Subject: Drum and bin handling for our mixing rooms

We fit out small paint and adhesive works. Their people still lift open drums and bins by hand, and we want to offer them a hand-guided, air-balanced manipulator arm on a floor column that grips a container by its rim. We expect to sell 60 a year.

It must carry 135 kg gross at a reach of 2,720 mm, from the column's axis to the tool's own upright axis, and work in to 800 mm. Containers are up to 580 mm across and 880 mm tall, with walls of 1 to 25 mm and outside beads up to 15 mm. Rims start 500 mm above the floor. The tallest drum has to go onto a 500 mm platform, and any container must tilt by 25 degrees.

The rooms are dry and indoors, with a concrete floor and 3.8 m of clear height. The roof can carry nothing. Floor space is 650 mm square, and the whole machine must stay under 600 kg for the forklift. There is no electric power at these places, only dry air at 7 to 8 bar on a G1/2 connection.

One person should move a balanced load up or down with less than 60 N. Parked, the arm must stand a shove of 80 N at the tool. Gripping must take both hands, to ISO 13851. Losing the air must not drop a load, and a hanging load must not be releasable.

We will build it in our own steel fabrication and machine shop. There is no money for patterns, moulds or dies. Building one, bought parts included, should cost no more than 13,000 euros.

**Design reasoning**

**A load that hangs beside its grip**

The rim decides the layout. A 580 mm drum held by its wall has its centre 290 mm outside the grip. At 135 kg, or 1,324 N, that is 384 N m trying to swing the drum under the hook. A rope balancer on a jib would let it swing, so the arm has to be rigid down to the jaws.

Tilting makes it worse. With the drum 30° nose up, its centre stands 585 mm out from the tilt pin: 1,324 × 0.585 = 775 N m. At full reach, with my estimates for the arm's own weight, the column sees about 7 kN m and the elbow bearing 3.6 kN m.

For the lift I compare a carriage on a mast with a parallelogram. With rollers 300 mm apart, the carriage would press 7 / 0.3 = 23 kN on its track, and that friction would land in the operator's hands. The parallelogram turns on rolling bearings and keeps the tool upright. Its price is reach, which shortens as the links leave level.

The links are 1,200 mm between pivots. An upright elbow axis follows 140 mm further on, then a forearm of 1,380 mm: 2,720 mm in all. The elbow also folds the tool back in towards the column, which a straight arm couldn't do.

The links run from 18° down to 35° up, a lift of 1,200 × (0.309 + 0.574) = 1,059 mm. At the bottom the gripper's leg stops 85 mm over the floor. At the top the elbow plates reach 3,435 mm, which suits the ceiling.

**Making 135 kg weightless**

An air cylinder pulls down on a 230 mm lever behind the upper pivot. It stands almost upright, so its moment falls with the links' angle just as the load's does, and one pressure balances the whole lift to about 1 %.

The empty arm needs an estimated 2.9 bar. The payload adds 1,324 × 1,200 / 230 = 6.9 kN on the rod side. A 180 bore with a 40 rod has 24,190 mm² there, so that is 2.85 bar more, about 5.7 in all. A 160 bore would need 7.3 bar, and the mains may be at 7. The cylinder uses 203 mm of its 270 mm stroke, because buffers on a separate stop rod end the travel first.

With the links at 35° the couple at the elbow puts about 26 kN into each. An 80 × 100 × 4 tube in S355 has some 1,330 mm², so that is about 20 MPa. In the upper arm, bending by the lever adds up to 13,800 × 230 / 37,900 = 84 MPa. Each pivot has a 35 mm ground pin in two sealed spherical roller bearings, which forgive a welded fork that is slightly out of line.

**Three upright swivels**

Each swivel is a turned spindle in two opposed taper roller bearings, sized by bending at its shoulder:

- Slew: 80 mm, 7 kN m / 50,300 mm³ = 139 MPa. A 60 mm spindle would be at 330 MPa, too near the yield of C45.
- Elbow: 60 mm, 170 MPa, also C45.
- Tool: 35 mm, 184 MPa. The bearing allows only an R1 fillet here, so this one is 42CrMo4.

The column is 168 × 8 pipe. Its stress is only 46 MPa, so stiffness decides. Its top leans 0.24° and the tool sinks 12 mm at full reach. With 139.7 × 8 it would sink 21 mm, and the forearm would drift more readily on its leaning axis.

Nothing drives the swivels. The operator swings them, and an air caliper on a stainless disc parks each one. The calipers float, so both faces of a disc brake. That is also why the end stops at the elbow and the tool keep clear of them. Slew stop bolts, set in the disc's rim only where a wall limits the swing, would still hit theirs, so a fixed lug on the head, not in the model yet, must meet them first. At the elbow, a 32 mm pin in the spindle's flange passes through the disc and meets a slider between two polyurethane buffers. The forearm swings 155° one way and 152° the other. At the tool, a loose ring lets the post turn once and no more, so its hoses can't wind up.

**The gripper**

A fixed leg stands outside the wall, and a hook on a profile rail presses from inside. The leg's pads are 244 mm apart, so the hanging drum pulls the upper rim away with 384 / 0.244 = 1.57 kN. Its centre also lies 148 mm below the lower pad, so at 30° of tilt the pull grows to 1.76 kN. A 50 bore clamp cylinder gives 1.47 kN at 7.5 bar and would let go; a 63 bore gives 2.34 kN. The jaws open to 47 mm, enough for a 25 mm wall with a 15 mm bead.

For tilting, a 100 bore cylinder has 5,500 N at 7 bar on a 158 mm lever, 870 N m against the drum's 775 and what the gripper's own weight adds. An 80 bore would give about 560.

**Cut, turn and weld**

Sixty machines a year without patterns rules out castings. The structure is laser-cut plate, sawn tube and turned rings, welded in jigs and painted. Bores that must line up are finished after welding, so they need stock until then. Aluminium links would save weight that the forklift limit doesn't ask for, so the structure stays steel. Cylinders, bearings, rail, valves and fittings are catalogue parts, apart from the short, low-friction balance cylinder, which is also bought.

**Air only**

Supply enters at the column's foot, rises through a rotary union and the hollow slew spindle, and passes a filter regulator and a check valve into a 3.5 litre tank. A volume booster holds the cylinder at the higher of two set pressures, empty or loaded. The loaded one stands only while the clamp is shut and a plunger on the leg feels the wall.

A blocking valve and a rupture valve sit in the balance cylinder's own port, so a burst hose can't drop the arm. The clamp has a check valve and a spring-set rod lock. It gets its opening air only once the balance cylinder is under 3.1 bar, which a full load prevents while the cylinder carries it. Two buttons 300 mm apart feed a two-hand block.

One 24 mm conduit carries the tool's lines, with slack loops at the head, elbow and post.

**Building and servicing it**

The floor plate is screwed down first. Column, slew unit, head and cheeks follow, then links, elbow, stop rod and cylinder, and last forearm, post, gripper and air equipment. The valves are piped on a plate before it enters the control box. For service, a cock under the box bleeds the lift cylinder. With the arm propped and the covers off the cheeks, the pivot pins come out after one screw and washer at an end.

**Against the brief**

- 135 kg: met by the sums, at 5.7 bar of at least 7. A proof load is still to be tested, and the spindles' fillets and the welds need a fatigue check for a number of lifts that the buyer must give.
- Reach 2,720 mm: met only with the links level. It is 2,503 at the top of the lift and 2,661 at the bottom, so missed there. Does the buyer need it there? Then the forearm must grow by 217 mm, and the elbow, the slew unit and the brakes must be sized again for the longer lever.
- In to 800 mm: met, 655 or less.
- Rims from 500 mm: met, from 415.
- Tallest drum on a 500 mm platform: met, its foot rises to 594.
- Container sizes: met for the largest, as the jaws' 47 mm pass 25 + 15 = 40. A bin under 260 mm tall misses the lower pad. If the buyer has any, that pad and the plunger must sit higher, and the clamp must be sized again for the shorter span of the pads.
- Tilt of 25°: met, 30. At 25° and 7 bar the cylinder has 889 N m, the drum 718.
- Height 3.8 m: met, 3,435, or about 3,530 if a lost load throws the arm into its buffer.
- Floor space: met, 580 mm square of 650. Eight M16 screws pull on the concrete with up to 3 kN each, which each site's floor must be checked for.
- Mass: met by estimate, 498 kg of 600.
- Air 7 to 8 bar on G1/2, no electric power: met. Do solvents make the rooms explosion zones? Then static and the brakes' heat need an ignition assessment.
- Hand force 60 N: to be tested. The uneven balance takes about 30 N, and friction comes on top, as will the drag of the oil damper asked for below.
- Parked, 80 N: missed at the handles. At 7 bar and a friction of 0.35 the slew brake holds 87 N at the post, but a push at a handle's end, 450 mm from the swivel's axis, turns the tool at 30.6 / 0.45 = 68 N. All three brakes must become spring-set and hold 80 N there: 36 N m at the tool and, with the handle outermost, 80 × 1.83 = 146 at the elbow and 80 × 3.17 = 254 at the slew. The friction of 0.35 is a guess, so a trial must settle their springs.
- Two hands: provided for, to be tested.
- Air loss: the same, but missed for the largest drum if the clamp leaks too.
- No release while hanging: missed for loads under about 10 kg, because the 0.2 bar between 2.9 and 3.1 is only 93 N at the tool. It is missed too at the bottom of the lift, where a buffer carries the arm, if a short bin still hangs clear of the floor. Other heavier loads are to be tested. A valve above both jaws, whose grip would hide the weight from their pads, must feel even the lightest bin and hold back the opening air while it hangs. A trial must show that it does so tilted as well.
- 13,000 euros: not costed; parts and shop hours must be priced before release. Plate and tube weldments, undriven swivels and shared pins and bearings serve it.

Four weak spots must still be cured. A straight wall without a bead hangs by friction alone and needs 1,324 / 4,360 = 0.30 at 7 bar, so wet bins need a trial. The clamp must hold twice the load at 7 bar: 2 × 1.76 = 3.52 kN for the tilted drum, and more if the trial finds a friction under 1,324 / 3,520 = 0.38. Its hook and rail must be sized for the new thrust. The rod lock alone holds 1.56 kN, less than the largest drum asks, so the clamp also depends on the air behind its check valve. A stronger lock must hold the clamp's full thrust alone. The brakes live on tank air and fade if it leaks away; spring-set ones won't. A lost load still throws the arm upwards before the pressure has vented. An oil damper must check that rise. Its valve has to leave it nearly free at lifting speed, so that the hand force stays under 60 N, and throttle it hard at anything faster. None of these changes is in the model that follows yet. All hold up its release, the longer forearm and the higher pad only if the buyer needs them.

design.py (build123d, millimetres) builds the pieces and their assembly, and ends with product, the parts list, where each made piece names the folder of its shop programs. Its other words: bodies: what moves as one, the first standing still; joins: how the copies of a body hold; joints: a tree, each at 0 in the pose drawn; stops: copies that meet at the end of a range; loops: pins that close a linkage; followers: pushed along until they touch; cables: drawn only; order: each copy with the way it comes from, and how far; show: about six seconds of the product at work; stands: false if it is held, hung or bolted down; mounted: what a wall, door or bench holds; pushed: stays until it is moved on; carries: the load of its use; yearly: how many are made in a year; spec: the ratings, loads, sizes and flows of such a product; drives: what moves each axis; tools: tool points with their payload. Part 1 of 5:

FILE: design.py
"""Pneumatic balanced manipulator on a floor column: 135 kg at a reach of 2720, with a tilting rim gripper."""
import functools
import math

from build123d import *


SLEW = 3  # head on the column
DROOP = 10  # arm below level
FOLD = 155  # forearm from straight out
SWIVEL = -113  # post on the forearm
TILT = 12  # gripper's nose up

# Ranges
LIFT_UP, LIFT_DOWN = 35, 18  # from level; the top buffer is screwed down until the gripper's leg stops 85 over the floor
SWIVEL_MID = -30  # the post turns half a turn each way from here
TILT_MOST = 30  # from level
JAW_SHUT, JAW_OPEN = 30, 17  # travel of the hook from where it stands: its pad meets the leg's with 3 of the stroke in hand
PAD_LIFT, LINING_GAP = 1.5, 1.5  # of a released brake: its pad over the disc, its lining under it

# The load: an open drum or bin with a wall of 1 to 25 and an outside bead of up to 15, at most as large as an ISO 15750 drum
DRUM_D, DRUM_H = 580, 880

# Base and column
BASE, BASE_T, FLOOR_T = 580, 20, 20
BASE_TOP = FLOOR_T + BASE_T
ANCHOR_AT = 255
ANCHORS = [(i * ANCHOR_AT, j * ANCHOR_AT) for i in (-1, 0, 1) for j in (-1, 0, 1) if i or j]
FLOOR_ANCHORS = [p for i in (-130, 130) for j in (-ANCHOR_AT, ANCHOR_AT) for p in ((i, j), (j, i))]
JACK_AT = 207
BASE_JACKS = [(-JACK_AT, -ANCHOR_AT), (ANCHOR_AT, -JACK_AT), (JACK_AT, ANCHOR_AT), (-ANCHOR_AT, JACK_AT)]
COLUMN_D, COLUMN_WALL, COLUMN_TOP = 168, 8, 1705
INLET_Z, WEEP_Z, WEEP_D = 260, 16, 8  # over the base plate
GUSSET_T, GUSSET_OUT, GUSSET_H, GUSSET_HOLLOW = 12, 226, 390, 800
RIB_T, FLANGE_GUSSET = 10, (48, 95)
DIAGONALS = (45, 135, 225, 315)
FLANGE_D, FLANGE_T, FLANGE_BORE, FLANGE_BOLT_R = 274, 20, 130, 115
EIGHT = [22.5 + 45 * k for k in range(8)]
FOUR = (0, 90, 180, 270)

# Taper roller bearings: bore, outside, width in all, of the cone, of the cup, roller, rollers, their lean, corner of the bore
SLEW_BEARING = (80, 140, 28.25, 26, 22, 14.1, 21, 14.2, 2.5)  # 30216
ELBOW_BEARING = (60, 95, 23, 23, 17.5, 8.2, 24, 14.5, 1.5)  # 32012
TOOL_BEARING = (35, 62, 18, 18, 14, 6.3, 20, 14.5, 1)  # 32007
RING_FIT, CUP_FIT = 0.02, 0.05  # interference of the bearing rings: m5 on shafts, N7 in bosses, P7 for the cups
SLEW_SEAL, ELBOW_SEAL, TOOL_SEAL = (100, 120, 12), (75, 95, 10), (45, 62, 8)  # shaft, outside, width
SLEW_NUT, ELBOW_NUT, TOOL_NUT = (80, 2, 105, 15), (60, 2, 80, 11), (35, 1.5, 52, 8)  # thread, pitch, outside, height

# Slew unit; heights from the top of the column
HOUSING_D, HOUSING_H, HOUSING_BORE = 168, 222, 128
SLEW_SEAT = 40  # depth of both cup seats
RING_D, RING_T, CAP_SCREW_R = 206, 12, 94
RIB_FOOT, RIB_HEAD = 48, 18
SLEW_DISC_D, DISC_T = 390, 6
SLEW_DISC_TOP = HOUSING_H + DISC_T
DISC_HOLE_R, DISC_HOLES = 184, 24
SPARE_STOP_R, SPARE_STOPS = 124, (200, 230)
CAP_T = 10
SPINDLE_FLANGE_D, SPINDLE_FLANGE_T, SPINDLE_FLANGE_Z = 242, 25, 245
SPIGOT_D, SPIGOT_COLLAR, WELD_PREP = 110, (120, 4), (10, 15)  # the last is the bevel for the weld, wide and deep
SPINDLE_TOP = SPINDLE_FLANGE_Z + SPINDLE_FLANGE_T
SPINDLE_END, AIR_BORE = -6, 19.2
SWIVEL_CAP_H, PULLER_R, UNION_D, UNION_L, UNION_HOLE = 32, 45, 40, 72, 50

# Head; heights from the floor
HEAD_Z = COLUMN_TOP + SPINDLE_TOP
HEAD_PLATE_T, HEAD_TAIL, HEAD_BOLT_R = 20, 245, 105
HEAD_BOLTS = [30 + 60 * k for k in range(6)]
HEAD_POST, HEAD_POST_WALL, HEAD_POST_H = 140, 8, 360
HEAD_POST_Z = HEAD_Z + HEAD_PLATE_T
NECK_FLANGE, NECK_T, NECK_BOLTS = (180, 230), 15, (132, 188)
NECK_Z = HEAD_POST_Z + HEAD_POST_H
CHEEK_Z = NECK_Z + 2 * NECK_T
CHEEK_W, CHEEK_T, CHEEK_SHOULDER, CHEEK_TOP, CHEEK_CROWN = 180, 12, 2822, 2871, 144
COVER_FOOT, COVER_T, COVER_OFF, COVER_SIDE_ANGLE, COVER_TOP_ANGLE = 2415, 1.5, 30, 62, 32
CHEEK_RELIEF, COVER_RELIEF = (10, 60, 2422), 50  # room for the cylinder's front cap while the block's buffer gives: deep, radius, height; off the foot of the wings
COVER_SCREWS = [(x, z) for x in (-45, 45) for z in (2435, 2525)]
SPACER, SPACER_WALL, SPACER_H = (100, 50), 3, 340
SPACER_SCREWS = [(x, z) for x in (-30, 30) for z in (125, 305)]  # over the head plate
SUPPLY_HOLE_Z = 305  # over the head plate
SPACER_FACE = HEAD_POST / 2 + SPACER[1]

# Parallelogram
LINK, PIVOT_Z, PIVOT_GAP = 1200, 2515, 180  # length, height of the lower pivot, upper pivot over it
LINK_W, LINK_H, LINK_WALL, COPE = 80, 100, 4, 24
FORK = 114  # between the cheeks, and between the elbow's plates
PIN_D, WASHER_T = 35, 6
PIN_SCREW, TILT_PIN_SCREW = (8, 18), (6, 15)  # thread in the pins' ends, and its depth
PIVOT_BEARING = (35, 72, 28)  # sealed spherical roller bearing 2207
SHIM_T = 2.5  # picked to suit each welded fork
BOSS_D, BOSS_L = 100, FORK - 2 * SHIM_T
LEVER, LEVER_T, LEVER_END_R, LEVER_HUB_R, LEVER_NOSE = 230, 12, 44, 65, 330
LEVER_RISE = 4  # the cylinder's pin over the line of the arm, which keeps the balance even within 1.2 %
STOP_LEVER, TRUNNION_SCREW_R = 140, 26
LINK_SADDLES, SADDLE_HOLES = ((235, 14), (1060, 4)), 50  # along the link, over its middle
LINK_TIES, TIED_Z = (490, 760), 7

# Balance cylinder 180 x 270, measured from its foot pin
FOOT = (-208, 2030)
CYLINDER_BORE, CYLINDER_ROD, CYLINDER_STROKE, CYLINDER_CAP, CYLINDER_TIES = 180, 40, 270, 196, 156
CAP_H, BARREL_Z, PISTON_H, COLLAR_H = 32, 80, 30, 16
BARREL_TOP = BARREL_Z + CYLINDER_STROKE + PISTON_H
CYLINDER_SHUT, EYE_W, EYE_SHANK = 515, 43, 70
SENSE_PORT_AT, RUPTURE_H = 42, 34
LUG_T, LUG_R = 12, 30
FOOT_FORK = EYE_W + 1

# Travel stop rod
STOP_FOOT, STOP_LUG_ENDS = (-120, 2476), (-80, 60)  # its pin; heel and toe of its lugs
STOP_ROD_D, STOP_ROD_TOP = 20, 408
ROD_END_H, ROD_END_W, ROD_END_THREAD = 77, 25, 30  # rod end M20 x 1.5
BLOCK, BLOCK_TOP, BUFFER_D, BUFFER_H = 45, 42.5, 38, 26
BLOCK_BUFFER_D, BLOCK_WASHER_Z = 42, ROD_END_H + 10  # the buffer under the block lands on a washer over the rod end's lock nut
STOP_FORK, STOP_LUG_T, PEG_D, TRUNNION_D = ROD_END_W + 6, 10, 16, 68

# Control box and what hangs on the far side of the head
CONTROL_BOX, CONTROL_BOX_Z, SHEET_T = (300, 450, 160, 14), 2261, 2  # wide, high, deep, inside radius of the cover
LIP, LIP_SCREW_Z = 28, 18
BOX_OUTLETS = ((-22, 135, 16), (8, 105, 16), (60, 115, 10), (-62, 90, 10))  # in the top: across, out from the back, hose
BLEED_AT, BLEED_THREAD, COVER_HOLE = 130, (12, 1), (76, 2422)  # the cock in the bottom, out from the back; the breather in the cover
VALVES = [("manifold", (8, 130)), ("booster", (-88, -20)), ("pilot", (95, -85)), ("sensor", (5, -15)), ("sensor", (5, -95)),
          ("relay", (98, 85)), ("release", (90, -175)), ("shuttle", (-15, -185)), ("restrictor", (-88, -120)), ("delay", (-94, -185))]
CONDUIT_AT, SENSE_AT, SENSE_HOLE = (72, 40), (115, 0), 10  # in the back: the conduit, and the supply sensor's tube
VALVE_FEET = {"manifold": 166, "booster": 84, "pilot": 68, "sensor": 66, "relay": 66, "release": 56, "shuttle": 56, "restrictor": 52, "delay": 66, "two-hand": 66}  # between their two screws
TANK_D, TANK_H, TANK_AT, TANK_FEET = 120, 380, (-180, 2230), (140, 170)
CARRIER_T, VALVE_PLATE, SLEEVE_D = 6, (280, 430), 14
VALVE_Z, VALVE_FOOT_T = SHEET_T + CARRIER_T, 5
FILTER_AT, FILTER = (140, 2104), 60

# Elbow; from its lower pin
ELBOW_AXIS, ELBOW_FRONT, ELBOW_LOW, ELBOW_HIGH, ELBOW_CROWN_R = 140, 230, -64, 84, 52  # low enough for disc and forearm to clear the raised lower link while the buffers give
ELBOW_HOUSING_H = ELBOW_HIGH - ELBOW_LOW
ELBOW_SEATS, ELBOW_BORE = (37, 49), 85  # depth of the lower and upper seat
ELBOW_DISC_D, ELBOW_DISC_TOP, ELBOW_PAD_R = 290, ELBOW_LOW - 12, 128
ELBOW_DISC_SCREWS = [(x, y) for x in (-66, 66) for y in (-25, 25)]
ELBOW_FLANGE, ELBOW_FLANGE_T, FOREARM_PLATE_T, ELBOW_FLANGE_R = 160, 20, 15, 22
ELBOW_BOLTS = [(x, y) for x in (-60, 0, 60) for y in (-62, 62)]
ELBOW_JACKS = [(x, y) for x in (-38, 38) for y in (-64, 64)]
ELBOW_FLANGE_TOP = ELBOW_DISC_TOP - DISC_T
SHELF_T = 12
ELBOW_SPIGOT, ELBOW_COLLAR, ELBOW_NIPPLE_Z = 84, 90, 66

# Elbow stop: a pin in the flange passes under the plates, inside the caliper, and meets a slider between two buffers on the far plate
ELBOW_STOP_R, ELBOW_STOP_D, ELBOW_STOP_H = 87, 32, 16
STOP_SHANK_D, STOP_SHANK_FIT, STOP_ROOT_R = 20, 0.03, 0.8
STOP_LOBE_R, STOP_LOBE_TIP = 50, 104  # the lobe reaches no further than the flange's corners
ELBOW_BUFFER_D, ELBOW_BUFFER_L, BUFFER_OUT = 50, 32, 33  # the last from the plate's face to their axis
BUFFER_Z = ELBOW_LOW + ELBOW_BUFFER_D / 2
SLIDER, SLIDER_L, SLIDER_PLAY, SLIDER_GAP, SLIDER_LIFT = 60, 45, 0.2, 0.5, 2  # square, long; clear on its pin, of the plate, over the disc
SLIDER_AT = -2  # from the elbow axis: the forearm stops sooner on the side where the conduit runs along the lower link
BUFFER_LUG_T, BUFFER_LUG_H = 15, 70
BUFFER_FORK = SLIDER_L + 2 * ELBOW_BUFFER_L
BUFFER_SPAN = BUFFER_FORK + 2 * BUFFER_LUG_T

# Forearm; from the elbow axis, at the middle of its tube
FOREARM, BOX_TUBE, BOX_WALL, BOX_END, BOX_TAIL = 1380, 90, 4, 680, -85
TAIL_CUT, TAIL_ANGLE, TAIL_CAP_T = 30, 60, 3
FOREARM_Z = ELBOW_FLANGE_TOP - ELBOW_FLANGE_T - FOREARM_PLATE_T - BOX_TUBE / 2
FOREARM_GUSSET_AT, FOREARM_GUSSET_T = 21, 6
GOOSENECK_D, GOOSENECK_WALL, GOOSENECK_R, GOOSENECK_DROP, GOOSENECK_IN = 76.1, 5, 150, 266, 200
BULKHEAD_T, PLUG_WELD_D, PLUG_WELDS = 10, 8, (-20, 20)
STIFFENER_D, STIFFENER_WALL, STIFFENER_LEG, END_PLATE_T = 30, 2, 55, 8
FOREARM_SADDLES, NECK_SADDLE, SADDLE_PAD = (420, 620), 1000, (22, 66, 6)  # the first saddle stands beyond where the raised lower link crosses the folded forearm

# Tool swivel and post; heights over the tilt pin
NECK_END, BRACKET_T, COLLAR_D, SPINDLE_COLLAR = 1047, 10, 84, 20
BRACKET_Z = NECK_END - BRACKET_T
HUB_D, HUB_Z, HUB_H, HUB_FLANGE_D, HUB_FLANGE_T, HUB_BOLT_R, HUB_BORE = 80, 865, 123, 108, 13, 45, 54
HUB_SEATS = (35, 29)  # depth of the lower and upper seat
TOOL_DISC_D, TOOL_DISC_T, TOOL_DISC_SCREW_R, TOOL_PAD_R, TOOL_BRAKE_ANGLE = 190, 5, 35.5, 82, 240
TOOL_DISC_TOP = HUB_Z + HUB_H + TOOL_DISC_T
STOP_RING_R, STOP_RING_T, STOP_PIN_R, STOP_RING_LOST = 56, 15, 49, 95  # the last is the pin's free angle each way
SWIVEL_LUG_W, SWIVEL_LUG_T, SWIVEL_LUG_LIFT = 30, 12, 9.5  # the last over the disc: the stop screw's head passes under it
POST, POST_WALL, POST_FOOT, POST_FLANGE_T = 60, 4, -30, 12
POST_TIES = (125, 266)
PEG_Z, STOP_TAB_Z, STOP_SCREW_AT = 579, 57, (-45, 41)
TILT_PIN_D, TILT_BUSH, TILT_BOSS_D, TILT_FORK, TILT_LUG_T, TILT_WASHER_T = 20, (20, 23, 16.5, 30, 1.5), 36, 72, 10, 5
TILT_BOSS_L = TILT_FORK - 2 * TILT_BUSH[4] - 0.4
TILT_FOOT, CLEVIS_T, CLEVIS_R, CLEVIS_ENDS = (-135, 790), 8, 22, (745, 835)
TILT_BORE, TILT_ROD, TILT_STROKE = 100, 25, 90
TILT_CYLINDER = (112, 41, 269, 48, 320)  # ISO 15552 100 x 90, from its rear eye: caps across, rear, front, cap, rod's shoulder
PUSH_PIN, PUSH_ROD_Z, PUSH_ROD_D, PUSH_ROD_L, PUSH_SOCKET = (-160, 42), 334, 28, 366, 28
POST_VALVE, POST_VALVE_Z, POST_VALVE_HOLES = (40, 96, 20), 636, ((-12, -27), (-12, 27))
ANGLE, ANGLE_Z, ANGLE_SCREWS = (40, 52, 64, 3), 404, (-14, -38)  # wide, flat of its leg, flat of its shelf, thick

# Handle
LOOP_D, LOOP_WALL, LOOP_R, LOOP_AT, LOOP_KNEE, LOOP_SLANT = 22, 2, 35, 200, -250, 38
BAR, BAR_WALL, BAR_L, BAR_AT, BAR_Z = 30, 2, 440, -190, (188, 360)
HANDLE_ARM_T, HANDLE_ARM_AT = 5, 17
BUTTON_BOX, BUTTON_BOX_AT = (300, 150, 80, 3), (-280, 247)
BUTTON_DEPTH, SELECTORS = 30, ((15, 38), (55, 38), (95, 38))  # the grip buttons are in the two sides, so far behind the front
STOP_BUTTON_AT, TRIM_AT, GAUGE_AT, TWO_HAND_AT = (0, -30), (-70, -35), (-70, 32), (70, 40)
TOOL_MANIFOLD_AT, TOOL_MANIFOLD_FEET, MANIFOLD_SEAT = -75, 86, (104, 20, 5)

# Gripper; from the tilt pin
LUG_FOOT_Z, TOOL_PLATE, TOOL_PLATE_T, TOOL_PLATE_AT = -48, (120, 140), 12, -105
TOOL_BOLTS = [(x, y) for x in (-40, 40) for y in (-59, 59)]
BEAM, BEAM_WALL, BEAM_ENDS = 60, 6, (-225, 200)
BEAM_TOP = LUG_FOOT_Z - 2 * TOOL_PLATE_T
BEAM_LOW = BEAM_TOP - BEAM
JAW_T, LEG_T = 6, 10
JAW_KNEE, JAW_SLOPE, JAW_HEEL, JAW_R = (-70, -370), 35, 100, 5
JAW_NOSE = -19  # no steel of the fixed jaw stands further out: the load's wall lies on the pads, 4 ahead of it
JAW_BACK_T, JAW_BACK_LEGS = 4, (160, 110)
JAW_OUTLINE = [(-210, -200), (-210, -90), (-132, -90), (-80, -195), (-55, -250), (JAW_NOSE, -319), (JAW_NOSE, -405), (-45, -415), (-45, -584), (JAW_KNEE[0], -572), JAW_KNEE]
REST_HOLES = [(-122, -178), (-100, -192), (-122, -208), (-100, -222)]
SPARE_HOLES = [(-107, -258), (-88, -272), (-107, -288), (-88, -302)]
FOOT_HOLES = [(-62, -540), (-62, -564)]
TAB_HOLES = [(x, z) for x in (-51, -35) for z in (-364, -390)]
TAB_T, TAB_BACK, TAB_ROOT, TAB_TIP, TAB_REACH = 5, -62, (-402, -352), (-372, -323), 117
TAB_END_HOLES = [(-343, 96), (-365, 96)]  # height, and out from the jaw
REST_OUTLINE, REST_T = [(-135, -166), (-110, -166), (-80, -197), (12, -226), (12, -238), (-135, -238)], 12
REST_PAD, REST_PAD_AT = (54, 16), -15
LOAD_VALVE, LOAD_VALVE_Z, LOAD_VALVE_HOLES = (44, 30, 22), -470, ((-16, 0), (16, 0))
PLUNGER_TRAVEL, PLUNGER_GUIDE = 12, 7
LEG_FACE, LEG_ENDS = -45, (-262, -580)
PAD, LEG_PAD_T, PAD_SCREWS = (64, 50, 20), 30, 36  # high, wide, thick on the hook; thick on the leg; between its screws
PAD_SEAT, REST_SEAT = (11, 10), (8, 6)  # counterbores: across, and the pad left under the head or the depth
GRIP_Z, FOOT_PAD_Z = -302, -546
RAIL_L, RAIL_AT, RAIL_PITCH, RAIL_H, CARRIAGE_H, CARRIAGE_HOLES, CARRIAGE_AT = 200, 60, 60, 22, 36, (45, 57), 45
RAIL_SINK = 9
SLIDE_PLATE = (76, 76, 10)
HOOK_TOP = BEAM_LOW - CARRIAGE_H - SLIDE_PLATE[2]
HOOK_FACE, HOOK_BACK, HOOK_T, HOOK_TOE, HOOK_TIP = 35, 80, 20, 21, -346
PAD_LOW = GRIP_Z - PAD[0] / 2
HOOK_OUTLINE = [(12, HOOK_TOP), (HOOK_BACK, HOOK_TOP), (HOOK_BACK, -220), (60, HOOK_TIP), (HOOK_TOE, HOOK_TIP), (HOOK_TOE, PAD_LOW), (HOOK_FACE, PAD_LOW), (HOOK_FACE, -265), (12, -215)]
CLAMP_Z, CLAMP_FACE, CLAMP_PLATE = -198, 230, (84, 84, 12)
NOSE_OUTLINE = [(110, -105), (190, -105), (218, -150), (218, -232), (148, -247), (110, -205)]
NOSE_WINDOW, LOCK_WINDOW, NOSE_SCREWS = (160, -205), (199, -213), ((138, -147), (119, -170), (119, -196))
BEAM_TIE_AT, BEAM_TIE_Z, BEAM_TUBES_Z = 105, -16, 12  # along the beam; its holes and the tubes, over the beam's middle

# Compact air cylinders: across, long, between the screws, their holes, rod, its shoulder, its thread, depth of that
BRAKE_CYLINDER = (75.5, 59, 56.5, 6.8, 16, 8, 10, 16)  # 63 x 10
TOOL_BRAKE_CYLINDER = (47, 54, 32.5, 5.2, 12, 7, 8, 14)  # 32 x 10
CLAMP_CYLINDER = (75.5, 99, 56.5, 6.8, 16, 50, 10, 16)  # 63 x 50
ROD_LOCK, COUPLER_L = (48, 42, 30), 54  # on the clamp cylinder's front: across, long, its port
PORT_AT = 8.2

# Brake calipers; x outward from the pad, z from the top of the disc
BRAKE_FLOAT, TONGUE_END, TONGUE_Z, TONGUE_SCREWS = 3, -70, 42, ((-56, -20), (-56, 20))
CALIPER = dict(front=-37, back=68, wide=70, top=TONGUE_Z - BRAKE_FLOAT, roof=12, throat=39, jaw=-22, floor=-10, low=-28, pad=34, disc=DISC_T, setter=10, screw=6, apart=BRAKE_CYLINDER[2])
TOOL_CALIPER = dict(front=-24, back=34, wide=47, top=BRACKET_Z - TOOL_DISC_TOP - BRAKE_FLOAT, roof=8, throat=19, jaw=-14, floor=-9, low=-24, pad=20, disc=TOOL_DISC_T, setter=8, screw=5, apart=TOOL_BRAKE_CYLINDER[2])
GUIDE_D, GUIDE_WALL, GUIDE_HOLE, GUIDE_L = 10, 1.5, 10.5, BRACKET_T + BRAKE_FLOAT
SLEW_PAD_R, LINING_SEAT, PAD_THREAD, CALIPER_THREAD = 160, 5, 18, 20
LINING_UP = 1  # as set, off the floor of its pocket

# Standard threads: coarse pitch, cap screw's head, its socket, nut's flats, nut's height
METRIC = {4: (0.7, 7, 3, 7, 3.2), 5: (0.8, 8.5, 4, 8, 4.7), 6: (1, 10, 5, 10, 5.2), 8: (1.25, 13, 6, 13, 6.8), 10: (1.5, 16, 8, 16, 8.4), 12: (1.75, 18, 10, 18, 10.8), 16: (2, 24, 14, 24, 14.8), 20: (2.5, 30, 17, 30, 18)}
WASHERS = {8: (8.4, 16, 1.6), 10: (10.5, 20, 2), 12: (13, 24, 2.5), 16: (17, 30, 3), 20: (21, 37, 3)}  # ISO 7089
CLEARANCE = {4: 4.5, 5: 5.5, 6: 6.6, 8: 9, 10: 11, 12: 13.5, 16: 17.5}
G18, G12, G34 = (9.73, 0.907), (20.96, 1.814), (26.44, 1.814)  # ISO 228 pipe threads
CLINCH_HOLE = 5.4  # for M4 self-clinching nuts
M25_FINE = (25, 1.5)  # EN 60423 conduit thread
PANEL_HOLE = 22.5  # IEC 60947-5-1, 22 mm

LOW, HIGH = (Align.CENTER, Align.CENTER, Align.MIN), (Align.CENTER, Align.CENTER, Align.MAX)


def sin(degrees):
    return math.sin(math.radians(degrees))


def cos(degrees):
    return math.cos(math.radians(degrees))


def tan(degrees):
    return math.tan(math.radians(degrees))


def round_about(radius, angles, z=0):
    """Places on a circle about z."""
    return [(radius * cos(a), radius * sin(a), z) for a in angles]


def square(apart):
    """The corners of a square about the origin."""
    return [(i * apart / 2, j * apart / 2) for i in (-1, 1) for j in (-1, 1)]


def at(points, z):
    """Points of a plane, at height z."""
    return [(p[0], p[1], z) for p in points]


def face(origin, normal, across=None):
    """A place on a face: z points out of it."""
    return Location(Plane(origin, x_dir=across, z_dir=normal))


def section(*corners):
    """Half section of a turned piece from corners (diameter, z) or (diameter, z, chamfer)."""
    spots, points = [Vector(c[0] / 2, c[1]) for c in corners], []
    for k, corner in enumerate(corners):
        sides = (spots[k - 1], spots[(k + 1) % len(spots)]) if len(corner) > 2 else ()
        points += [spots[k] + (side - spots[k]).normalized() * corner[2] for side in sides] or [spots[k]]
    return [(p.X, p.Y) for p in points]


def shoulder_fillet(outline, bearing, z):
    """Rounds a spindle's seat into its shoulder at z, as far as the corner of the bearing's bore allows"""
    fillet(outline.vertices().sort_by_distance((bearing[0] / 2, z, 0))[0], bearing[-1])


def blind_thread(d, depth, pitch=None):
    """A tapped hole, drilled three pitches deeper."""
    pitch = pitch or METRIC[d][0]
    Hole(d / 2, depth)
    Hole(round(d - pitch, 1) / 2, depth + 3 * pitch)


def countersunk(d):
    """A through hole for an ISO 10642 screw."""
    CounterSinkHole(CLEARANCE[d] / 2, 1.12 * d, counter_sink_angle=90)


def hollow_section(w, h, wall, length, plane=Plane.XY):
    """A length of square or rectangular tube, EN 10219."""
    with BuildPart() as tube:
        with BuildSketch(plane):
            RectangleRounded(w, h, 2 * wall)
            RectangleRounded(w - 2 * wall, h - 2 * wall, wall, mode=Mode.SUBTRACT)
        extrude(amount=length)
    return tube.part


def bent_edge(width, angle, leg, t, r):
    """A bend and its leg: the bend line lies along x, the sheet comes from -y and turns up."""
    def on(radius, a):
        return Vector(radius * sin(a), r + t - radius * cos(a))
    out = Vector(cos(angle), sin(angle)) * leg
    with BuildPart() as edge:
        with BuildSketch(Plane.YZ):
            with BuildLine():
                for radius in (r, r + t):
                    ThreePointArc(on(radius, 0), on(radius, angle / 2), on(radius, angle))
                Line(on(r, 0), on(r + t, 0))
                Polyline(on(r, angle), on(r, angle) + out, on(r + t, angle) + out, on(r + t, angle))
            make_face()
        extrude(amount=width / 2, both=True)
    return edge.part


def sleeve(bore, outside, length, edge=0.3):
    """A plain ring along z, from z = 0."""
    with BuildPart() as ring:
        with BuildSketch(Plane.XZ):
            Polygon(*section(*[(d, z, edge) if edge else (d, z) for d, z in ((bore, 0), (outside, 0), (outside, length), (bore, length))]), align=None)
        revolve(axis=Axis.Z)
    return ring.part


# ---------------------------------------------------------------- base and column

def make_floor_plate():
    """Eight countersunk M16 screws hold it on bonded sockets in the concrete, 3 kN each at the full load and reach; they belong to the building"""
    with BuildPart() as plate:
        with BuildSketch():
            RectangleRounded(BASE, BASE, 6)
        extrude(amount=FLOOR_T)
        with Locations(*ANCHORS):
            Hole(16 / 2)
        with Locations(*at(FLOOR_ANCHORS, FLOOR_T)):
            countersunk(16)
    return plate.part


def make_base_plate():
    with BuildPart() as plate:
        with BuildSketch():
            RectangleRounded(BASE, BASE, 12)
            Circle(30, mode=Mode.SUBTRACT)  # vents the column while it is welded
        extrude(amount=BASE_T)
        with Locations(*ANCHORS):
            Hole(CLEARANCE[16] / 2)
        with Locations(*BASE_JACKS):
            Hole(16 / 2)
    return plate.part


COLUMN_L = COLUMN_TOP - FLANGE_T - BASE_TOP


def make_column():
    with BuildPart() as column:
        with BuildSketch():
            Circle(COLUMN_D / 2)
            Circle(COLUMN_D / 2 - COLUMN_WALL, mode=Mode.SUBTRACT)
        extrude(amount=COLUMN_L)
        with Locations(face((0, COLUMN_D / 2, INLET_Z), (0, 1, 0))):
            Hole(G34[0] / 2, 2 * COLUMN_WALL)  # G3/4 air inlet
        with Locations(face((0, COLUMN_D / 2, WEEP_Z), (0, 1, 0))):
            Hole(WEEP_D / 2, 2 * COLUMN_WALL)  # drains the column
    return column.part


def make_base_gusset():
    snipe, toe = 25, 6
    with BuildPart() as gusset:
        with BuildSketch():
            with BuildLine():
                Polyline((toe, GUSSET_H), (0, GUSSET_H), (0, snipe), (snipe, 0), (GUSSET_OUT, 0), (GUSSET_OUT, toe))
                RadiusArc((GUSSET_OUT, toe), (toe, GUSSET_H), GUSSET_HOLLOW)
            make_face()
        extrude(amount=GUSSET_T)
    return gusset.part


def make_column_flange():
    with BuildPart() as flange:
        with BuildSketch():
            Circle(FLANGE_D / 2)
            Circle(FLANGE_BORE / 2, mode=Mode.SUBTRACT)
        extrude(amount=FLANGE_T)
        with Locations(*round_about(FLANGE_BOLT_R, EIGHT)):
            Hole(CLEARANCE[12] / 2)
    return flange.part


def make_flange_gusset():
    out, down = FLANGE_GUSSET
    with BuildPart() as gusset:
        with BuildSketch():
            Polygon((10, 0), (0, -10), (0, -down), (5, -down), (out, -5), (out, 0), align=None)
        extrude(amount=RIB_T)
    return gusset.part


# ---------------------------------------------------------------- slew unit

def make_slew_housing():
    seat, top = SLEW_BEARING[1] - CUP_FIT, HOUSING_H
    with BuildPart() as housing:
        with BuildSketch(Plane.XZ):  # seats for two 30216 cups
            Polygon(*section((seat, 0, 1), (HOUSING_D, 0, 4), (HOUSING_D, top, 1), (seat, top, 1), (seat, top - SLEW_SEAT), (HOUSING_BORE, top - SLEW_SEAT), (HOUSING_BORE, SLEW_SEAT), (seat, SLEW_SEAT)), align=None)
        revolve(axis=Axis.Z)
        with Locations(face((0, HOUSING_D / 2, top / 2), (0, 1, 0))):
            Hole(6 / 2, 25)  # grease nipple
    return housing.part


def make_housing_flange():
    with BuildPart() as flange:
        with BuildSketch():
            Circle(FLANGE_D / 2)
            Circle(HOUSING_D / 2 + 0.2, mode=Mode.SUBTRACT)
        extrude(amount=FLANGE_T)
        with Locations(*round_about(FLANGE_BOLT_R, EIGHT)):
            Hole(CLEARANCE[12] / 2)
        with Locations(*round_about(FLANGE_BOLT_R, FOUR)):
            Hole(12 / 2)
    return flange.part


def make_housing_ring():
    with BuildPart() as ring:
        with BuildSketch():
            Circle(RING_D / 2)
            Circle(HOUSING_D / 2 + 0.2, mode=Mode.SUBTRACT)
        extrude(amount=RING_T)
        with Locations(*round_about(CAP_SCREW_R, EIGHT)):
            Hole(6 / 2)
    return ring.part


def make_housing_rib():
    high, snipe = HOUSING_H - FLANGE_T - RING_T, 8
    with BuildPart() as rib:
        with BuildSketch():
            Polygon((snipe, 0), (RIB_FOOT, 0), (RIB_HEAD, high), (snipe, high), (0, high - snipe), (0, snipe), align=None)
        extrude(amount=RIB_T)
    return rib.part


def make_slew_disc():
    with BuildPart() as disc:
        with BuildSketch():
            Circle(SLEW_DISC_D / 2)
            Circle(SLEW_BEARING[1] / 2 + 0.2, mode=Mode.SUBTRACT)
        extrude(amount=DISC_T)
        with Locations(*round_about(CAP_SCREW_R, EIGHT)):
            Hole(CLEARANCE[6] / 2)
        with PolarLocations(DISC_HOLE_R, DISC_HOLES):  # the stop bolts go here where a wall limits the slew
            Hole(CLEARANCE[8] / 2)
        with Locations(*round_about(SPARE_STOP_R, SPARE_STOPS)):
            Hole(CLEARANCE[8] / 2)
    return disc.part


def make_seal_cap():
    spigot, under, seat = SLEW_BEARING[1] - 0.15, -DISC_T - 6, CAP_T - SLEW_SEAL[2]
    with BuildPart() as cap:
        with BuildSketch(Plane.XZ):  # seat for a 100 x 120 x 12 lip seal
            Polygon(*section((106, under, 0.5), (spigot, under, 1), (spigot, 0), (RING_D, 0, 0.5), (RING_D, CAP_T, 1), (SLEW_SEAL[1], CAP_T, 1), (SLEW_SEAL[1], seat), (106, seat)), align=None)
        revolve(axis=Axis.Z)
        with Locations(*round_about(CAP_SCREW_R, EIGHT, CAP_T)):
            countersunk(6)
    return cap.part


def make_swivel_cap():
    """Closes the bearings, centres the slew unit on the column and steadies the rotary union in a grommet"""
    spigot, pilot, low, room = SLEW_BEARING[1] + RING_FIT, FLANGE_BORE - 0.5, -SWIVEL_CAP_H, UNION_HOLE + 12
    with BuildPart() as cap:
        with BuildSketch(Plane.XZ):
            Polygon(*section((UNION_HOLE, low), (pilot, low, 1), (pilot, 0), (spigot, 0), (spigot, 8, 1), (112, 8, 0.5), (112, -10), (room, -10, 1), (room, low + SHEET_T), (UNION_HOLE, low + SHEET_T)), align=None)
        revolve(axis=Axis.Z)
        with Locations(*[face((s * PULLER_R, 0, low), (0, 0, -1)) for s in (-1, 1)]):
            blind_thread(6, 12)  # for a puller
    return cap.part


def make_slew_spindle():
    """Hollow, for the air. Its flange gets a fillet weld at the collar and a groove weld in the bevel, dressed flush"""
    d, seat, under = SLEW_BEARING[0], SLEW_BEARING[0] + RING_FIT, SPINDLE_FLANGE_Z - SPIGOT_COLLAR[1]
    shoulder, relief = HOUSING_H - SLEW_SEAT + SLEW_BEARING[2], SLEW_SEAT - SLEW_BEARING[2] + 1
    with BuildPart() as spindle:
        with BuildSketch(Plane.XZ) as outline:
            Polygon(*section((AIR_BORE, SPINDLE_END), (d, SPINDLE_END, 1.5), (d, relief), (d - 3, relief), (d - 3, relief + 4), (seat, relief + 4, 0.5), (seat, SLEW_SEAT), (d - 1, SLEW_SEAT + 2),
                             (d - 1, shoulder - 30), (seat, shoulder - 28), (seat, shoulder), (SLEW_SEAL[0], shoulder, 2), (SLEW_SEAL[0], under), (SPIGOT_COLLAR[0], under), (SPIGOT_COLLAR[0], SPINDLE_FLANGE_Z),
                             (SPIGOT_D, SPINDLE_FLANGE_Z), (SPIGOT_D, SPINDLE_TOP - WELD_PREP[1]), (SPIGOT_D - 2 * WELD_PREP[0], SPINDLE_TOP), (AIR_BORE, SPINDLE_TOP)), align=None)
            shoulder_fillet(outline, SLEW_BEARING, shoulder)
        revolve(axis=Axis.Z)
        with Locations((0, 0, SPINDLE_TOP), face((0, 0, SPINDLE_END), (0, 0, -1))):
            Hole(G12[0] / 2, 16)  # G1/2 ports
    return spindle.part


def make_spindle_flange():
    with BuildPart() as flange:
        with BuildSketch():
            Circle(SPINDLE_FLANGE_D / 2)
            Circle(SPIGOT_D / 2 + 0.2, mode=Mode.SUBTRACT)
        extrude(amount=SPINDLE_FLANGE_T)
        with Locations(*round_about(HEAD_BOLT_R, HEAD_BOLTS)):
            Hole(12 / 2)
        with Locations(*[(SLEW_PAD_R + x, y) for x, y in TONGUE_SCREWS]):
            Hole(12 / 2)
    return flange.part


# ---------------------------------------------------------------- head

def make_head_plate():
    with BuildPart() as plate:
        with BuildSketch():
            Circle(SPINDLE_FLANGE_D / 2)
            with Locations((-HEAD_TAIL / 2, 0)):
                RectangleRounded(HEAD_TAIL, HEAD_POST, 10)
            with Locations((SLEW_PAD_R, 0)):  # room for the tongue of the caliper's carrier
                RectangleRounded(4 - 2 * TONGUE_END, CALIPER["wide"] + 4, 1, mode=Mode.SUBTRACT)
            Circle(SPIGOT_D / 2 + 2, mode=Mode.SUBTRACT)  # clears the spindle's weld
        extrude(amount=HEAD_PLATE_T)
        with Locations(*round_about(HEAD_BOLT_R, HEAD_BOLTS)):
            Hole(CLEARANCE[12] / 2)
    return plate.part


def make_head_post():
    with BuildPart() as post:
        add(hollow_section(HEAD_POST, HEAD_POST, HEAD_POST_WALL, HEAD_POST_H))
        with Locations(*[face((x, side * HEAD_POST / 2, z), (0, side, 0)) for side in (-1, 1) for x, z in SPACER_SCREWS]):
            Hole(8 / 2, HEAD_POST_WALL + 1)
        with Locations(face((HEAD_POST / 2, 0, SUPPLY_HOLE_Z), (1, 0, 0))):
            Hole(M25_FINE[0] / 2, HEAD_POST_WALL + 1)  # for the supply hose's gland
    return post.part


def make_head_flange():
    with BuildPart() as flange:
        with BuildSketch():
            RectangleRounded(*NECK_FLANGE, 15)
            Circle(40, mode=Mode.SUBTRACT)  # reaches the spindle's fitting
        extrude(amount=NECK_T)
        with GridLocations(*NECK_BOLTS, 2, 2):
            Hole(CLEARANCE[16] / 2)
    return flange.part


def make_cheek():
    half, crown, (deep, r, relief_z) = CHEEK_W / 2, CHEEK_CROWN / 2, CHEEK_RELIEF
    with BuildPart() as cheek:
        with BuildSketch():
            Polygon(*[(x, z - CHEEK_Z) for x, z in ((-half, CHEEK_Z), (half, CHEEK_Z), (half, CHEEK_SHOULDER), (crown, CHEEK_TOP), (-crown, CHEEK_TOP), (-half, CHEEK_SHOULDER))], align=None)
            with Locations((deep - half - r, relief_z - CHEEK_Z)):
                Circle(r, mode=Mode.SUBTRACT)
        extrude(amount=CHEEK_T)
        with Locations((0, PIVOT_Z - CHEEK_Z), (0, PIVOT_Z + PIVOT_GAP - CHEEK_Z)):
            Hole(PIN_D / 2)
        with Locations(*[(x, z - CHEEK_Z) for x, z in COVER_SCREWS]):
            Hole(5 / 2)
    return cheek.part


def make_cheek_cover():
    r, high = 2, CHEEK_SHOULDER - COVER_FOOT
    side, top = ((COVER_OFF - 0.3 - r * (1 - cos(a))) / sin(a) for a in (COVER_SIDE_ANGLE, COVER_TOP_ANGLE))
    with BuildPart() as cover:
        with Locations((0, high / 2)):
            Box(CHEEK_CROWN, high, COVER_T, align=LOW)
        with Locations(*[Pos(-s * CHEEK_CROWN / 2, (high + COVER_RELIEF) / 2) * Rot(0, 0, 90 * s) for s in (-1, 1)]):
            add(bent_edge(high - COVER_RELIEF, COVER_SIDE_ANGLE, side, COVER_T, r))
        with Locations((0, high)):
            add(bent_edge(CHEEK_CROWN, COVER_TOP_ANGLE, top, COVER_T, r))
        with Locations(*[(x, z - COVER_FOOT) for x, z in COVER_SCREWS]):
            Hole(CLEARANCE[5] / 2)
    return cover.part


def make_cylinder_lug():
    x, z, post = FOOT[0], FOOT[1] - HEAD_POST_Z, -HEAD_POST / 2
    with BuildPart() as lug:
        with BuildSketch():
            with BuildLine():
                Polyline((x - LUG_R, z), (x - LUG_R, 0), (post - 10, 0), (post, 10), (post, 55), (post - 25, 55))
                ThreePointArc((post - 25, 55), (x + 72, 24), (x + LUG_R, z))
                ThreePointArc((x + LUG_R, z), (x, z + LUG_R), (x - LUG_R, z))
            make_face()
        extrude(amount=LUG_T)
        with Locations((x, z)):
            Hole(PIN_D / 2)
    return lug.part


def make_stop_lug():
    """Carries the foot of the stop rod over the top of the cylinder; its toe is welded down beyond the flange's hole"""
    x, z, (heel, toe) = STOP_FOOT[0], STOP_FOOT[1] - CHEEK_Z, STOP_LUG_ENDS
    throat = (heel, z - 35)
    with BuildPart() as lug:
        with BuildSketch() as outline:
            with BuildLine():
                Polyline((x, z - 24), throat, (heel, 0), (toe, 0), (toe, 6), (-73, z + 24), (x, z + 24))
                ThreePointArc((x, z + 24), (x - 24, z), (x, z - 24))
            make_face()
            fillet(outline.vertices().sort_by_distance((*throat, 0))[0], 8)
        extrude(amount=STOP_LUG_T)
        with Locations((x, z)):
            Hole(20.5 / 2)
    return lug.part


def make_spacer_tube():
    """Holds the control box, or the tank's carrier, off the post."""
    with BuildPart() as tube:
        add(hollow_section(*SPACER, SPACER_WALL, SPACER_H))
        for side, hole in ((1, CLEARANCE[8]), (-1, SLEEVE_D + 0.5)):
            with Locations(*[face((x, side * SPACER[1] / 2, z), (0, side, 0)) for x, z in SPACER_SCREWS]):
                Hole(hole / 2, SPACER_WALL + 1)
    return tube.part


def make_spacer_sleeve():
    """Takes a bolt's pull across the spacer tube"""
    return sleeve(CLEARANCE[8], SLEEVE_D, SPACER[1] - SPACER_WALL, 0)


def lip_screws(box):
    """Where the screws go through the sides of a box's cover: along it."""
    return (30 - box[1] / 2, box[1] / 2 - 30)


def box_tray(box):
    """Back wall with top and bottom, and two lips that the cover is screwed to."""
    wide, high, deep, corner = box
    t, r = SHEET_T, 2
    flat_w, flat_h, inner = wide - 2 * (2 * t + r), high - 2 * (t + r), wide - 2 * t - 0.6
    with BuildPart() as tray:
        Box(flat_w, flat_h, t, align=LOW)
        with Locations(*[Rot(0, 0, a) * Pos(0, flat_w / 2) for a in (90, 270)]):
            add(bent_edge(flat_h, 90, LIP - t - r, t, r))
        with Locations(*[Rot(0, 0, a) * Pos(0, flat_h / 2) for a in (0, 180)]):
            add(bent_edge(flat_w, 90, LIP, t, r))
        with BuildSketch(Plane.XZ.offset(high / 2 - t), Plane.XZ.offset(-high / 2)) as wall:
            with Locations((0, LIP + t + r)):
                Rectangle(inner, deep - LIP - 2 * t - r - 0.3, align=(Align.CENTER, Align.MIN))
            fillet(wall.vertices().group_by(Axis.Y)[-1], corner)
        extrude(amount=t)
        with Locations(*[face((s * (wide / 2 - t), y, LIP_SCREW_Z), (s, 0, 0)) for s in (-1, 1) for y in lip_screws(box)]):
            Hole(CLINCH_HOLE / 2, t + 1)
    return tray.part


def box_cover(box):
    """Front and both sides; z = 0 is the front's outside."""
    wide, high, deep, corner = box
    t = SHEET_T
    flat = wide - 2 * (corner + t)
    with BuildPart() as cover:
        Box(flat, high, t, align=LOW)
        with Locations(*[Rot(0, 0, a) * Pos(0, flat / 2) for a in (90, 270)]):
            add(bent_edge(high, 90, deep - corner - t - 1, t, corner))
        with Locations(*[face((s * wide / 2, y, deep - LIP_SCREW_Z), (s, 0, 0)) for s in (-1, 1) for y in lip_screws(box)]):
            Hole(CLEARANCE[4] / 2, t + 1)
    return cover.part


VALVE_SCREWS = [(x + s * VALVE_FEET[kind] / 2, y) for kind, (x, y) in VALVES for s in (-1, 1)]
GROMMET_HOLE = {16: 25, 10: 16}
BOX_BOLTS = [(x, HEAD_POST_Z + z - CONTROL_BOX_Z) for x, z in SPACER_SCREWS]


def make_valve_plate():
    """The valves are piped up on it before it goes into the box"""
    with BuildPart() as plate:
        with BuildSketch():
            RectangleRounded(*VALVE_PLATE, 10)
            for place, d in ((CONDUIT_AT, 42), (SENSE_AT, 28)):  # room for the lock nut and the grommet
                with Locations(place):
                    Circle(d / 2, mode=Mode.SUBTRACT)
        extrude(amount=CARRIER_T)
        with Locations(*BOX_BOLTS):
            Hole(CLEARANCE[8] / 2)
        with Locations(*VALVE_SCREWS):
            Hole(4 / 2)
    return plate.part


def make_control_box():
    with BuildPart() as tray:
        add(box_tray(CONTROL_BOX))
        with Locations(*BOX_BOLTS):
            Hole(CLEARANCE[8] / 2, SHEET_T + 1)
        for place, d in ((CONDUIT_AT, M25_FINE[0] + 0.5), (SENSE_AT, SENSE_HOLE)):
            with Locations(place):
                Hole(d / 2, SHEET_T + 1)
        for x, z, hose in BOX_OUTLETS:
            with Locations(face((x, CONTROL_BOX[1] / 2, z), (0, 1, 0))):
                Hole(GROMMET_HOLE[hose] / 2, SHEET_T + 1)
        with Locations(face((0, -CONTROL_BOX[1] / 2, BLEED_AT), (0, -1, 0))):
            Hole(BLEED_THREAD[0] / 2 + 0.25, SHEET_T + 1)
    return tray.part


def make_control_cover():
    with BuildPart() as cover:
        add(box_cover(CONTROL_BOX))
        with Locations((COVER_HOLE[0], CONTROL_BOX_Z - COVER_HOLE[1])):
            Hole(5 / 2, SHEET_T + 1)
    return cover.part


TANK_SCREWS = [(TANK_AT[0] + i * TANK_FEET[0] / 2, TANK_AT[1] + j * TANK_FEET[1] / 2) for i in (-1, 1) for j in (-1, 1)]
FILTER_SCREWS = [(FILTER_AT[0] + s * 18, FILTER_AT[1]) for s in (-1, 1)]


def make_tank_carrier():
    """Carries the tank and the filter regulator; y is the height over the head plate"""
    def over(points):
        return [(x, z - HEAD_POST_Z) for x, z in points]
    back, front, z = TANK_SCREWS[0][0] - 15, FILTER_AT[0] + FILTER / 2, FILTER_AT[1]
    with BuildPart() as carrier:
        with BuildSketch() as outline:
            Polygon(*over([(back, z + 22), (-60, z - 18), (front, z - 18), (front, z + 18), (45, z + 18), (45, 2330), (back, 2330)]), align=None)
            fillet(outline.vertices(), 6)
        extrude(amount=CARRIER_T)
        with Locations(*SPACER_SCREWS):
            Hole(CLEARANCE[8] / 2)
        with Locations(*over(TANK_SCREWS)):
            Hole(6 / 2)
        with Locations(*over(FILTER_SCREWS)):
            Hole(CLEARANCE[5] / 2)
        with Locations(*over([FILTER_AT])):
            Hole(17 / 2)  # reaches the regulator's rear gauge port
    return carrier.part


# ---------------------------------------------------------------- parallelogram

def link_tube():
    with BuildPart() as tube:
        add(hollow_section(LINK_W, LINK_H, LINK_WALL, LINK - 2 * COPE, Plane.YZ.offset(COPE)))
        with Locations(*[face((x, 0, 0), (0, 1, 0)) for x in (0, LINK)]):
            Hole(BOSS_D / 2 + 0.1)  # coped to the bosses
        with Locations(face((LINK - 100, 0, -LINK_H / 2), (0, 0, -1))):
            Hole(6 / 2, LINK_WALL + 1)  # vent
    return tube.part


def make_upper_arm():
    return link_tube()


def make_lower_link():
    with BuildPart() as link:
        add(link_tube())
        with Locations(*[face((x, -LINK_W / 2, z + s * SADDLE_HOLES / 2), (0, -1, 0)) for x, z in LINK_SADDLES for s in (-1, 1)]):
            Hole(4 / 2, LINK_WALL + 1)
    return link.part


def make_pivot_boss():
    seat, end, step = PIVOT_BEARING[1] - RING_FIT, BOSS_L / 2, BOSS_L / 2 - PIVOT_BEARING[2]
    with BuildPart() as boss:
        with BuildSketch(Plane.XZ):  # seats for two 2207 bearings
            Polygon(*section((seat, -end, 0.5), (BOSS_D, -end, 1), (BOSS_D, end, 1), (seat, end, 0.5), (seat, step), (64, step), (64, -step), (seat, -step)), align=None)
        revolve(axis=Axis.Z)
    return boss.part


def make_bearing_spacer():
    """Between the inner rings of a pivot"""
    return sleeve(PIN_D + 0.2, 44, BOSS_L - 2 * PIVOT_BEARING[2])

def make_lever_plate():
    lean = math.degrees(math.asin((LEVER_HUB_R - LEVER_END_R) / LEVER))
    end, hub = (-LEVER - LEVER_END_R * sin(lean), LEVER_END_R * cos(lean)), (-LEVER_HUB_R * sin(lean), LEVER_HUB_R * cos(lean))
    upper, lower = ((end[0], LEVER_RISE + s * end[1]) for s in (1, -1))
    with BuildPart() as plate:
        with BuildSketch():
            with BuildLine():
                ThreePointArc(upper, (-LEVER - LEVER_END_R, LEVER_RISE), lower)
                Polyline(upper, hub, (30, hub[1]), (80, 36), (LEVER_NOSE, 20), (LEVER_NOSE, -20), (80, -36), (30, -hub[1]), (hub[0], -hub[1]), lower)
            make_face()
            Circle(BOSS_D / 2 + 0.2, mode=Mode.SUBTRACT)
        extrude(amount=LEVER_T)
        with Locations((-LEVER, LEVER_RISE)):
            Hole(PIN_D / 2)
        with Locations(*[(x - STOP_LEVER, y) for x, y, _ in round_about(TRUNNION_SCREW_R, FOUR)]):
            Hole(CLEARANCE[5] / 2)
    return plate.part


def pin(d, span, screw, depth):
    """A pin 0.4 short of the span of its fork, tapped at both ends for its washers."""
    length = span - 0.4
    with BuildPart() as part:
        Cylinder((d - 0.02) / 2, length)
        chamfer(part.edges().filter_by(GeomType.CIRCLE), 1)
        with Locations(*[face((0, 0, s * length / 2), (0, 0, s)) for s in (-1, 1)]):
            blind_thread(screw, depth)
    return part.part


PIVOT_SPAN, LEVER_SPAN, FOOT_SPAN, TILT_SPAN = FORK + 2 * CHEEK_T, LINK_W + 2 * LEVER_T, FOOT_FORK + 2 * LUG_T, TILT_FORK + 2 * TILT_LUG_T
CLEVIS_SPAN = POST + 2 * CLEVIS_T


def make_pivot_pin():
    return pin(PIN_D, PIVOT_SPAN, *PIN_SCREW)


def make_lever_pin():
    return pin(PIN_D, LEVER_SPAN, *PIN_SCREW)


def make_foot_pin():
    return pin(PIN_D, FOOT_SPAN, *PIN_SCREW)


def make_tilt_pin():
    return pin(TILT_PIN_D, TILT_SPAN, *TILT_PIN_SCREW)


def make_clevis_pin():
    return pin(TILT_PIN_D, CLEVIS_SPAN, *TILT_PIN_SCREW)


def end_washer(d, t, screw):
    with BuildPart() as washer:
        Cylinder(d / 2, t, align=LOW)
        chamfer(washer.edges().filter_by(GeomType.CIRCLE).sort_by(Axis.Z)[-1], 1)
        with Locations((0, 0, t)):
            countersunk(screw)
    return washer.part


def make_pin_washer():
    return end_washer(48, WASHER_T, PIN_SCREW[0])


def make_lever_washer():
    return end_washer(62, WASHER_T, PIN_SCREW[0])


def make_tilt_washer():
    return end_washer(32, TILT_WASHER_T, TILT_PIN_SCREW[0])


def make_eye_spacer():
    """Centres the cylinder's rod eye between the lever plates"""
    return sleeve(PIN_D + 0.2, 44, (LINK_W - EYE_W) / 2)


STOP_ROD_FOOT = ROD_END_H - ROD_END_THREAD


def make_stop_rod():
    with BuildPart() as rod:  # M20 x 1.5 at both ends
        Cylinder(STOP_ROD_D / 2, STOP_ROD_TOP - STOP_ROD_FOOT, align=LOW)
        chamfer(rod.edges().filter_by(GeomType.CIRCLE), 1.2)
    return rod.part


def make_stop_block():
    """Slides on the stop rod and swivels between the lever plates"""
    with BuildPart() as block:
        with Locations((0, 0, -BLOCK / 2)):
            Box(BLOCK, BLOCK, BLOCK / 2 + BLOCK_TOP, align=LOW)
        Hole(20.5 / 2)
        with Locations(face((0, 0, 0), (0, 1, 0))):
            Hole(PEG_D / 2)
    return block.part


TRUNNION_T = (LINK_W - BLOCK) / 2 - 0.2


def make_block_trunnion():
    """Screwed inside a lever plate, with a peg for the stop block"""
    peg, top = PEG_D - 0.06, TRUNNION_T + 11
    with BuildPart() as trunnion:
        with BuildSketch(Plane.XZ):
            Polygon(*section((0, 0), (TRUNNION_D, 0, 0.5), (TRUNNION_D, TRUNNION_T, 0.5), (peg, TRUNNION_T), (peg, top, 1), (0, top)), align=None)
        revolve(axis=Axis.Z)
        with Locations(*round_about(TRUNNION_SCREW_R, FOUR)):
            Hole(5 / 2)
    return trunnion.part


# ---------------------------------------------------------------- elbow

def make_elbow_plate():
    r, leave = ELBOW_CROWN_R, 20
    start = (r * cos(leave), PIVOT_GAP + r * sin(leave))
    with BuildPart() as plate:
        with BuildSketch() as outline:
            with BuildLine():
                Polyline((-r, PIVOT_GAP), (-r, ELBOW_LOW), (ELBOW_FRONT, ELBOW_LOW), (ELBOW_FRONT, ELBOW_HIGH), (195, ELBOW_HIGH))
                ThreePointArc((195, ELBOW_HIGH), (104, 116), start)
                RadiusArc(start, (-r, PIVOT_GAP), -r)
            make_face()
            fillet(outline.vertices().group_by(Axis.Y)[0].sort_by(Axis.X)[0], r)
            fillet(outline.vertices().group_by(Axis.X)[-1], 8)
        extrude(amount=CHEEK_T)
        with Locations((0, 0), (0, PIVOT_GAP)):
            Hole(PIN_D / 2)
    return plate.part


def bearing_housing(outside, high, seat, seats, bore):
    """Corners of a housing with a cup seat at each end."""
    return [(outside, high, 1), (seat, high, 0.5), (seat, high - seats[1]), (bore, high - seats[1]), (bore, seats[0]), (seat, seats[0]), (seat, 0, 0.5)]


def make_elbow_housing():
    with BuildPart() as housing:
        with BuildSketch(Plane.XZ):  # seats for two 32012 cups and the seal
            Polygon(*section((FORK, 0, 1), *bearing_housing(FORK, ELBOW_HOUSING_H, ELBOW_BEARING[1] - CUP_FIT, ELBOW_SEATS, ELBOW_BORE)), align=None)
        revolve(axis=Axis.Z)
        with Locations(face((FORK / 2, 0, ELBOW_NIPPLE_Z - ELBOW_LOW), (1, 0, 0))):
            Hole(6 / 2, 20)  # grease nipple, over the top of the brake cylinder
    return housing.part


def make_elbow_cap():
    """Dust cap, pressed into the housing"""
    spigot = ELBOW_BEARING[1] + RING_FIT
    with BuildPart() as cap:
        with BuildSketch(Plane.XZ):
            Polygon(*section((0, -8), (spigot, -8, 1), (spigot, 0), (102, 0), (102, 3, 1), (0, 3)), align=None)
        revolve(axis=Axis.Z)
    return cap.part


def make_elbow_shelf():
    """Between the elbow's plates, under the tongue of the caliper's carrier"""
    with BuildPart() as shelf:
        with BuildSketch():
            with Locations((30, 0)):
                Rectangle(ELBOW_FRONT - ELBOW_AXIS - 30, FORK, align=(Align.MIN, Align.CENTER))
            Circle(FORK / 2 + 0.2, mode=Mode.SUBTRACT)
        extrude(amount=SHELF_T)
        with Locations(*[(ELBOW_PAD_R + x, y) for x, y in TONGUE_SCREWS]):
            Hole(12 / 2)
    return shelf.part


ELBOW_CUPS = (ELBOW_LOW + ELBOW_SEATS[0], ELBOW_HIGH - ELBOW_SEATS[1])
ELBOW_NUT_Z = ELBOW_CUPS[1] + ELBOW_BEARING[2]


def make_elbow_spindle():
    """Heights as the elbow's. Its flange gets a fillet weld at the collar and a groove weld in the bevel"""
    d, low, top = ELBOW_BEARING[0], ELBOW_FLANGE_TOP - ELBOW_FLANGE_T + 1, ELBOW_NUT_Z + ELBOW_NUT[3] + 3
    shoulder, relief = ELBOW_CUPS[0] - ELBOW_BEARING[2], ELBOW_NUT_Z - 1
    with BuildPart() as spindle:
        with BuildSketch(Plane.XZ) as outline:
            Polygon(*section((0, low), (ELBOW_SPIGOT - 2 * WELD_PREP[0], low), (ELBOW_SPIGOT, low + WELD_PREP[1]), (ELBOW_SPIGOT, ELBOW_FLANGE_TOP), (ELBOW_COLLAR, ELBOW_FLANGE_TOP),
                             (ELBOW_COLLAR, ELBOW_DISC_TOP), (ELBOW_SEAL[0], ELBOW_DISC_TOP), (ELBOW_SEAL[0], shoulder, 2), (d + RING_FIT, shoulder),
                             (d + RING_FIT, relief - 4, 0.5), (d - 3, relief - 4), (d - 3, relief), (d, relief), (d, top, 1.5), (0, top)), align=None)
            shoulder_fillet(outline, ELBOW_BEARING, shoulder)
        revolve(axis=Axis.Z)
    return spindle.part


ELBOW_STOP = (0, -ELBOW_STOP_R)
ELBOW_SWING = [s * round(180 - math.degrees(math.asin(((SLIDER_L + ELBOW_STOP_D) / 2 + s * SLIDER_AT) / ELBOW_STOP_R)), 2) for s in (-1, 1)]  # each way from straight out


def make_elbow_flange():
    with BuildPart() as flange:
        with BuildSketch():
            RectangleRounded(ELBOW_FLANGE, ELBOW_FLANGE, ELBOW_FLANGE_R)
            with Locations((0, STOP_LOBE_R - STOP_LOBE_TIP)):  # carries the stop pin
                Circle(STOP_LOBE_R)
            Circle(ELBOW_SPIGOT / 2 + 0.2, mode=Mode.SUBTRACT)
        extrude(amount=ELBOW_FLANGE_T)
        with Locations(*ELBOW_BOLTS):
            Hole(12 / 2)
        with Locations(*ELBOW_DISC_SCREWS):
            Hole(8 / 2)
        with Locations((*ELBOW_STOP, ELBOW_FLANGE_T)):
            CounterSinkHole(STOP_SHANK_D / 2, STOP_SHANK_D / 2 + 1, counter_sink_angle=90)
    return flange.part


def make_elbow_stop_pin():
    """Pressed into the flange down to its hardened head, which meets the buffer slider at both ends of the swing"""
    shank, low = STOP_SHANK_D + STOP_SHANK_FIT, 1 - ELBOW_FLANGE_T
    with BuildPart() as stop:
        with BuildSketch(Plane.XZ) as outline:
            Polygon(*section((0, low), (shank, low, 1), (shank, 0), (ELBOW_STOP_D, 0), (ELBOW_STOP_D, ELBOW_STOP_H, 0.5), (0, ELBOW_STOP_H)), align=None)
            fillet(outline.vertices().sort_by_distance((shank / 2, 0, 0))[0], STOP_ROOT_R)
        revolve(axis=Axis.Z)
    return stop.part


def make_buffer_lug():
    """Fillet-welded on both faces to the far elbow plate, level with its lower edge; a buffer bears on it"""
    r, top = ELBOW_BUFFER_D / 2, BUFFER_LUG_H - ELBOW_BUFFER_D / 2
    with BuildPart() as lug:
        with BuildSketch() as outline:
            Polygon((-BUFFER_OUT, -r), (r, -r), (r, r), (10 - BUFFER_OUT, top), (-BUFFER_OUT, top), align=None)
            fillet(outline.vertices().group_by(Axis.X)[-1], 15)
        extrude(amount=BUFFER_LUG_T)
        Hole(TILT_PIN_D / 2)
    return lug.part


def make_buffer_pin():
    return pin(TILT_PIN_D, BUFFER_SPAN, *TILT_PIN_SCREW)


def make_buffer_slider():
    """Slides on the greased buffer pin, and the plate behind it keeps it from turning; its hardened foot reaches down into the stop pin's way"""
    with BuildPart() as slider:
        with BuildSketch():
            with Locations((SLIDER_GAP - BUFFER_OUT, ELBOW_DISC_TOP + SLIDER_LIFT - BUFFER_Z)):
                Rectangle(SLIDER, SLIDER, align=(Align.MIN, Align.MIN))
        extrude(amount=SLIDER_L / 2, both=True)
        Hole((TILT_PIN_D + SLIDER_PLAY) / 2)
    return slider.part
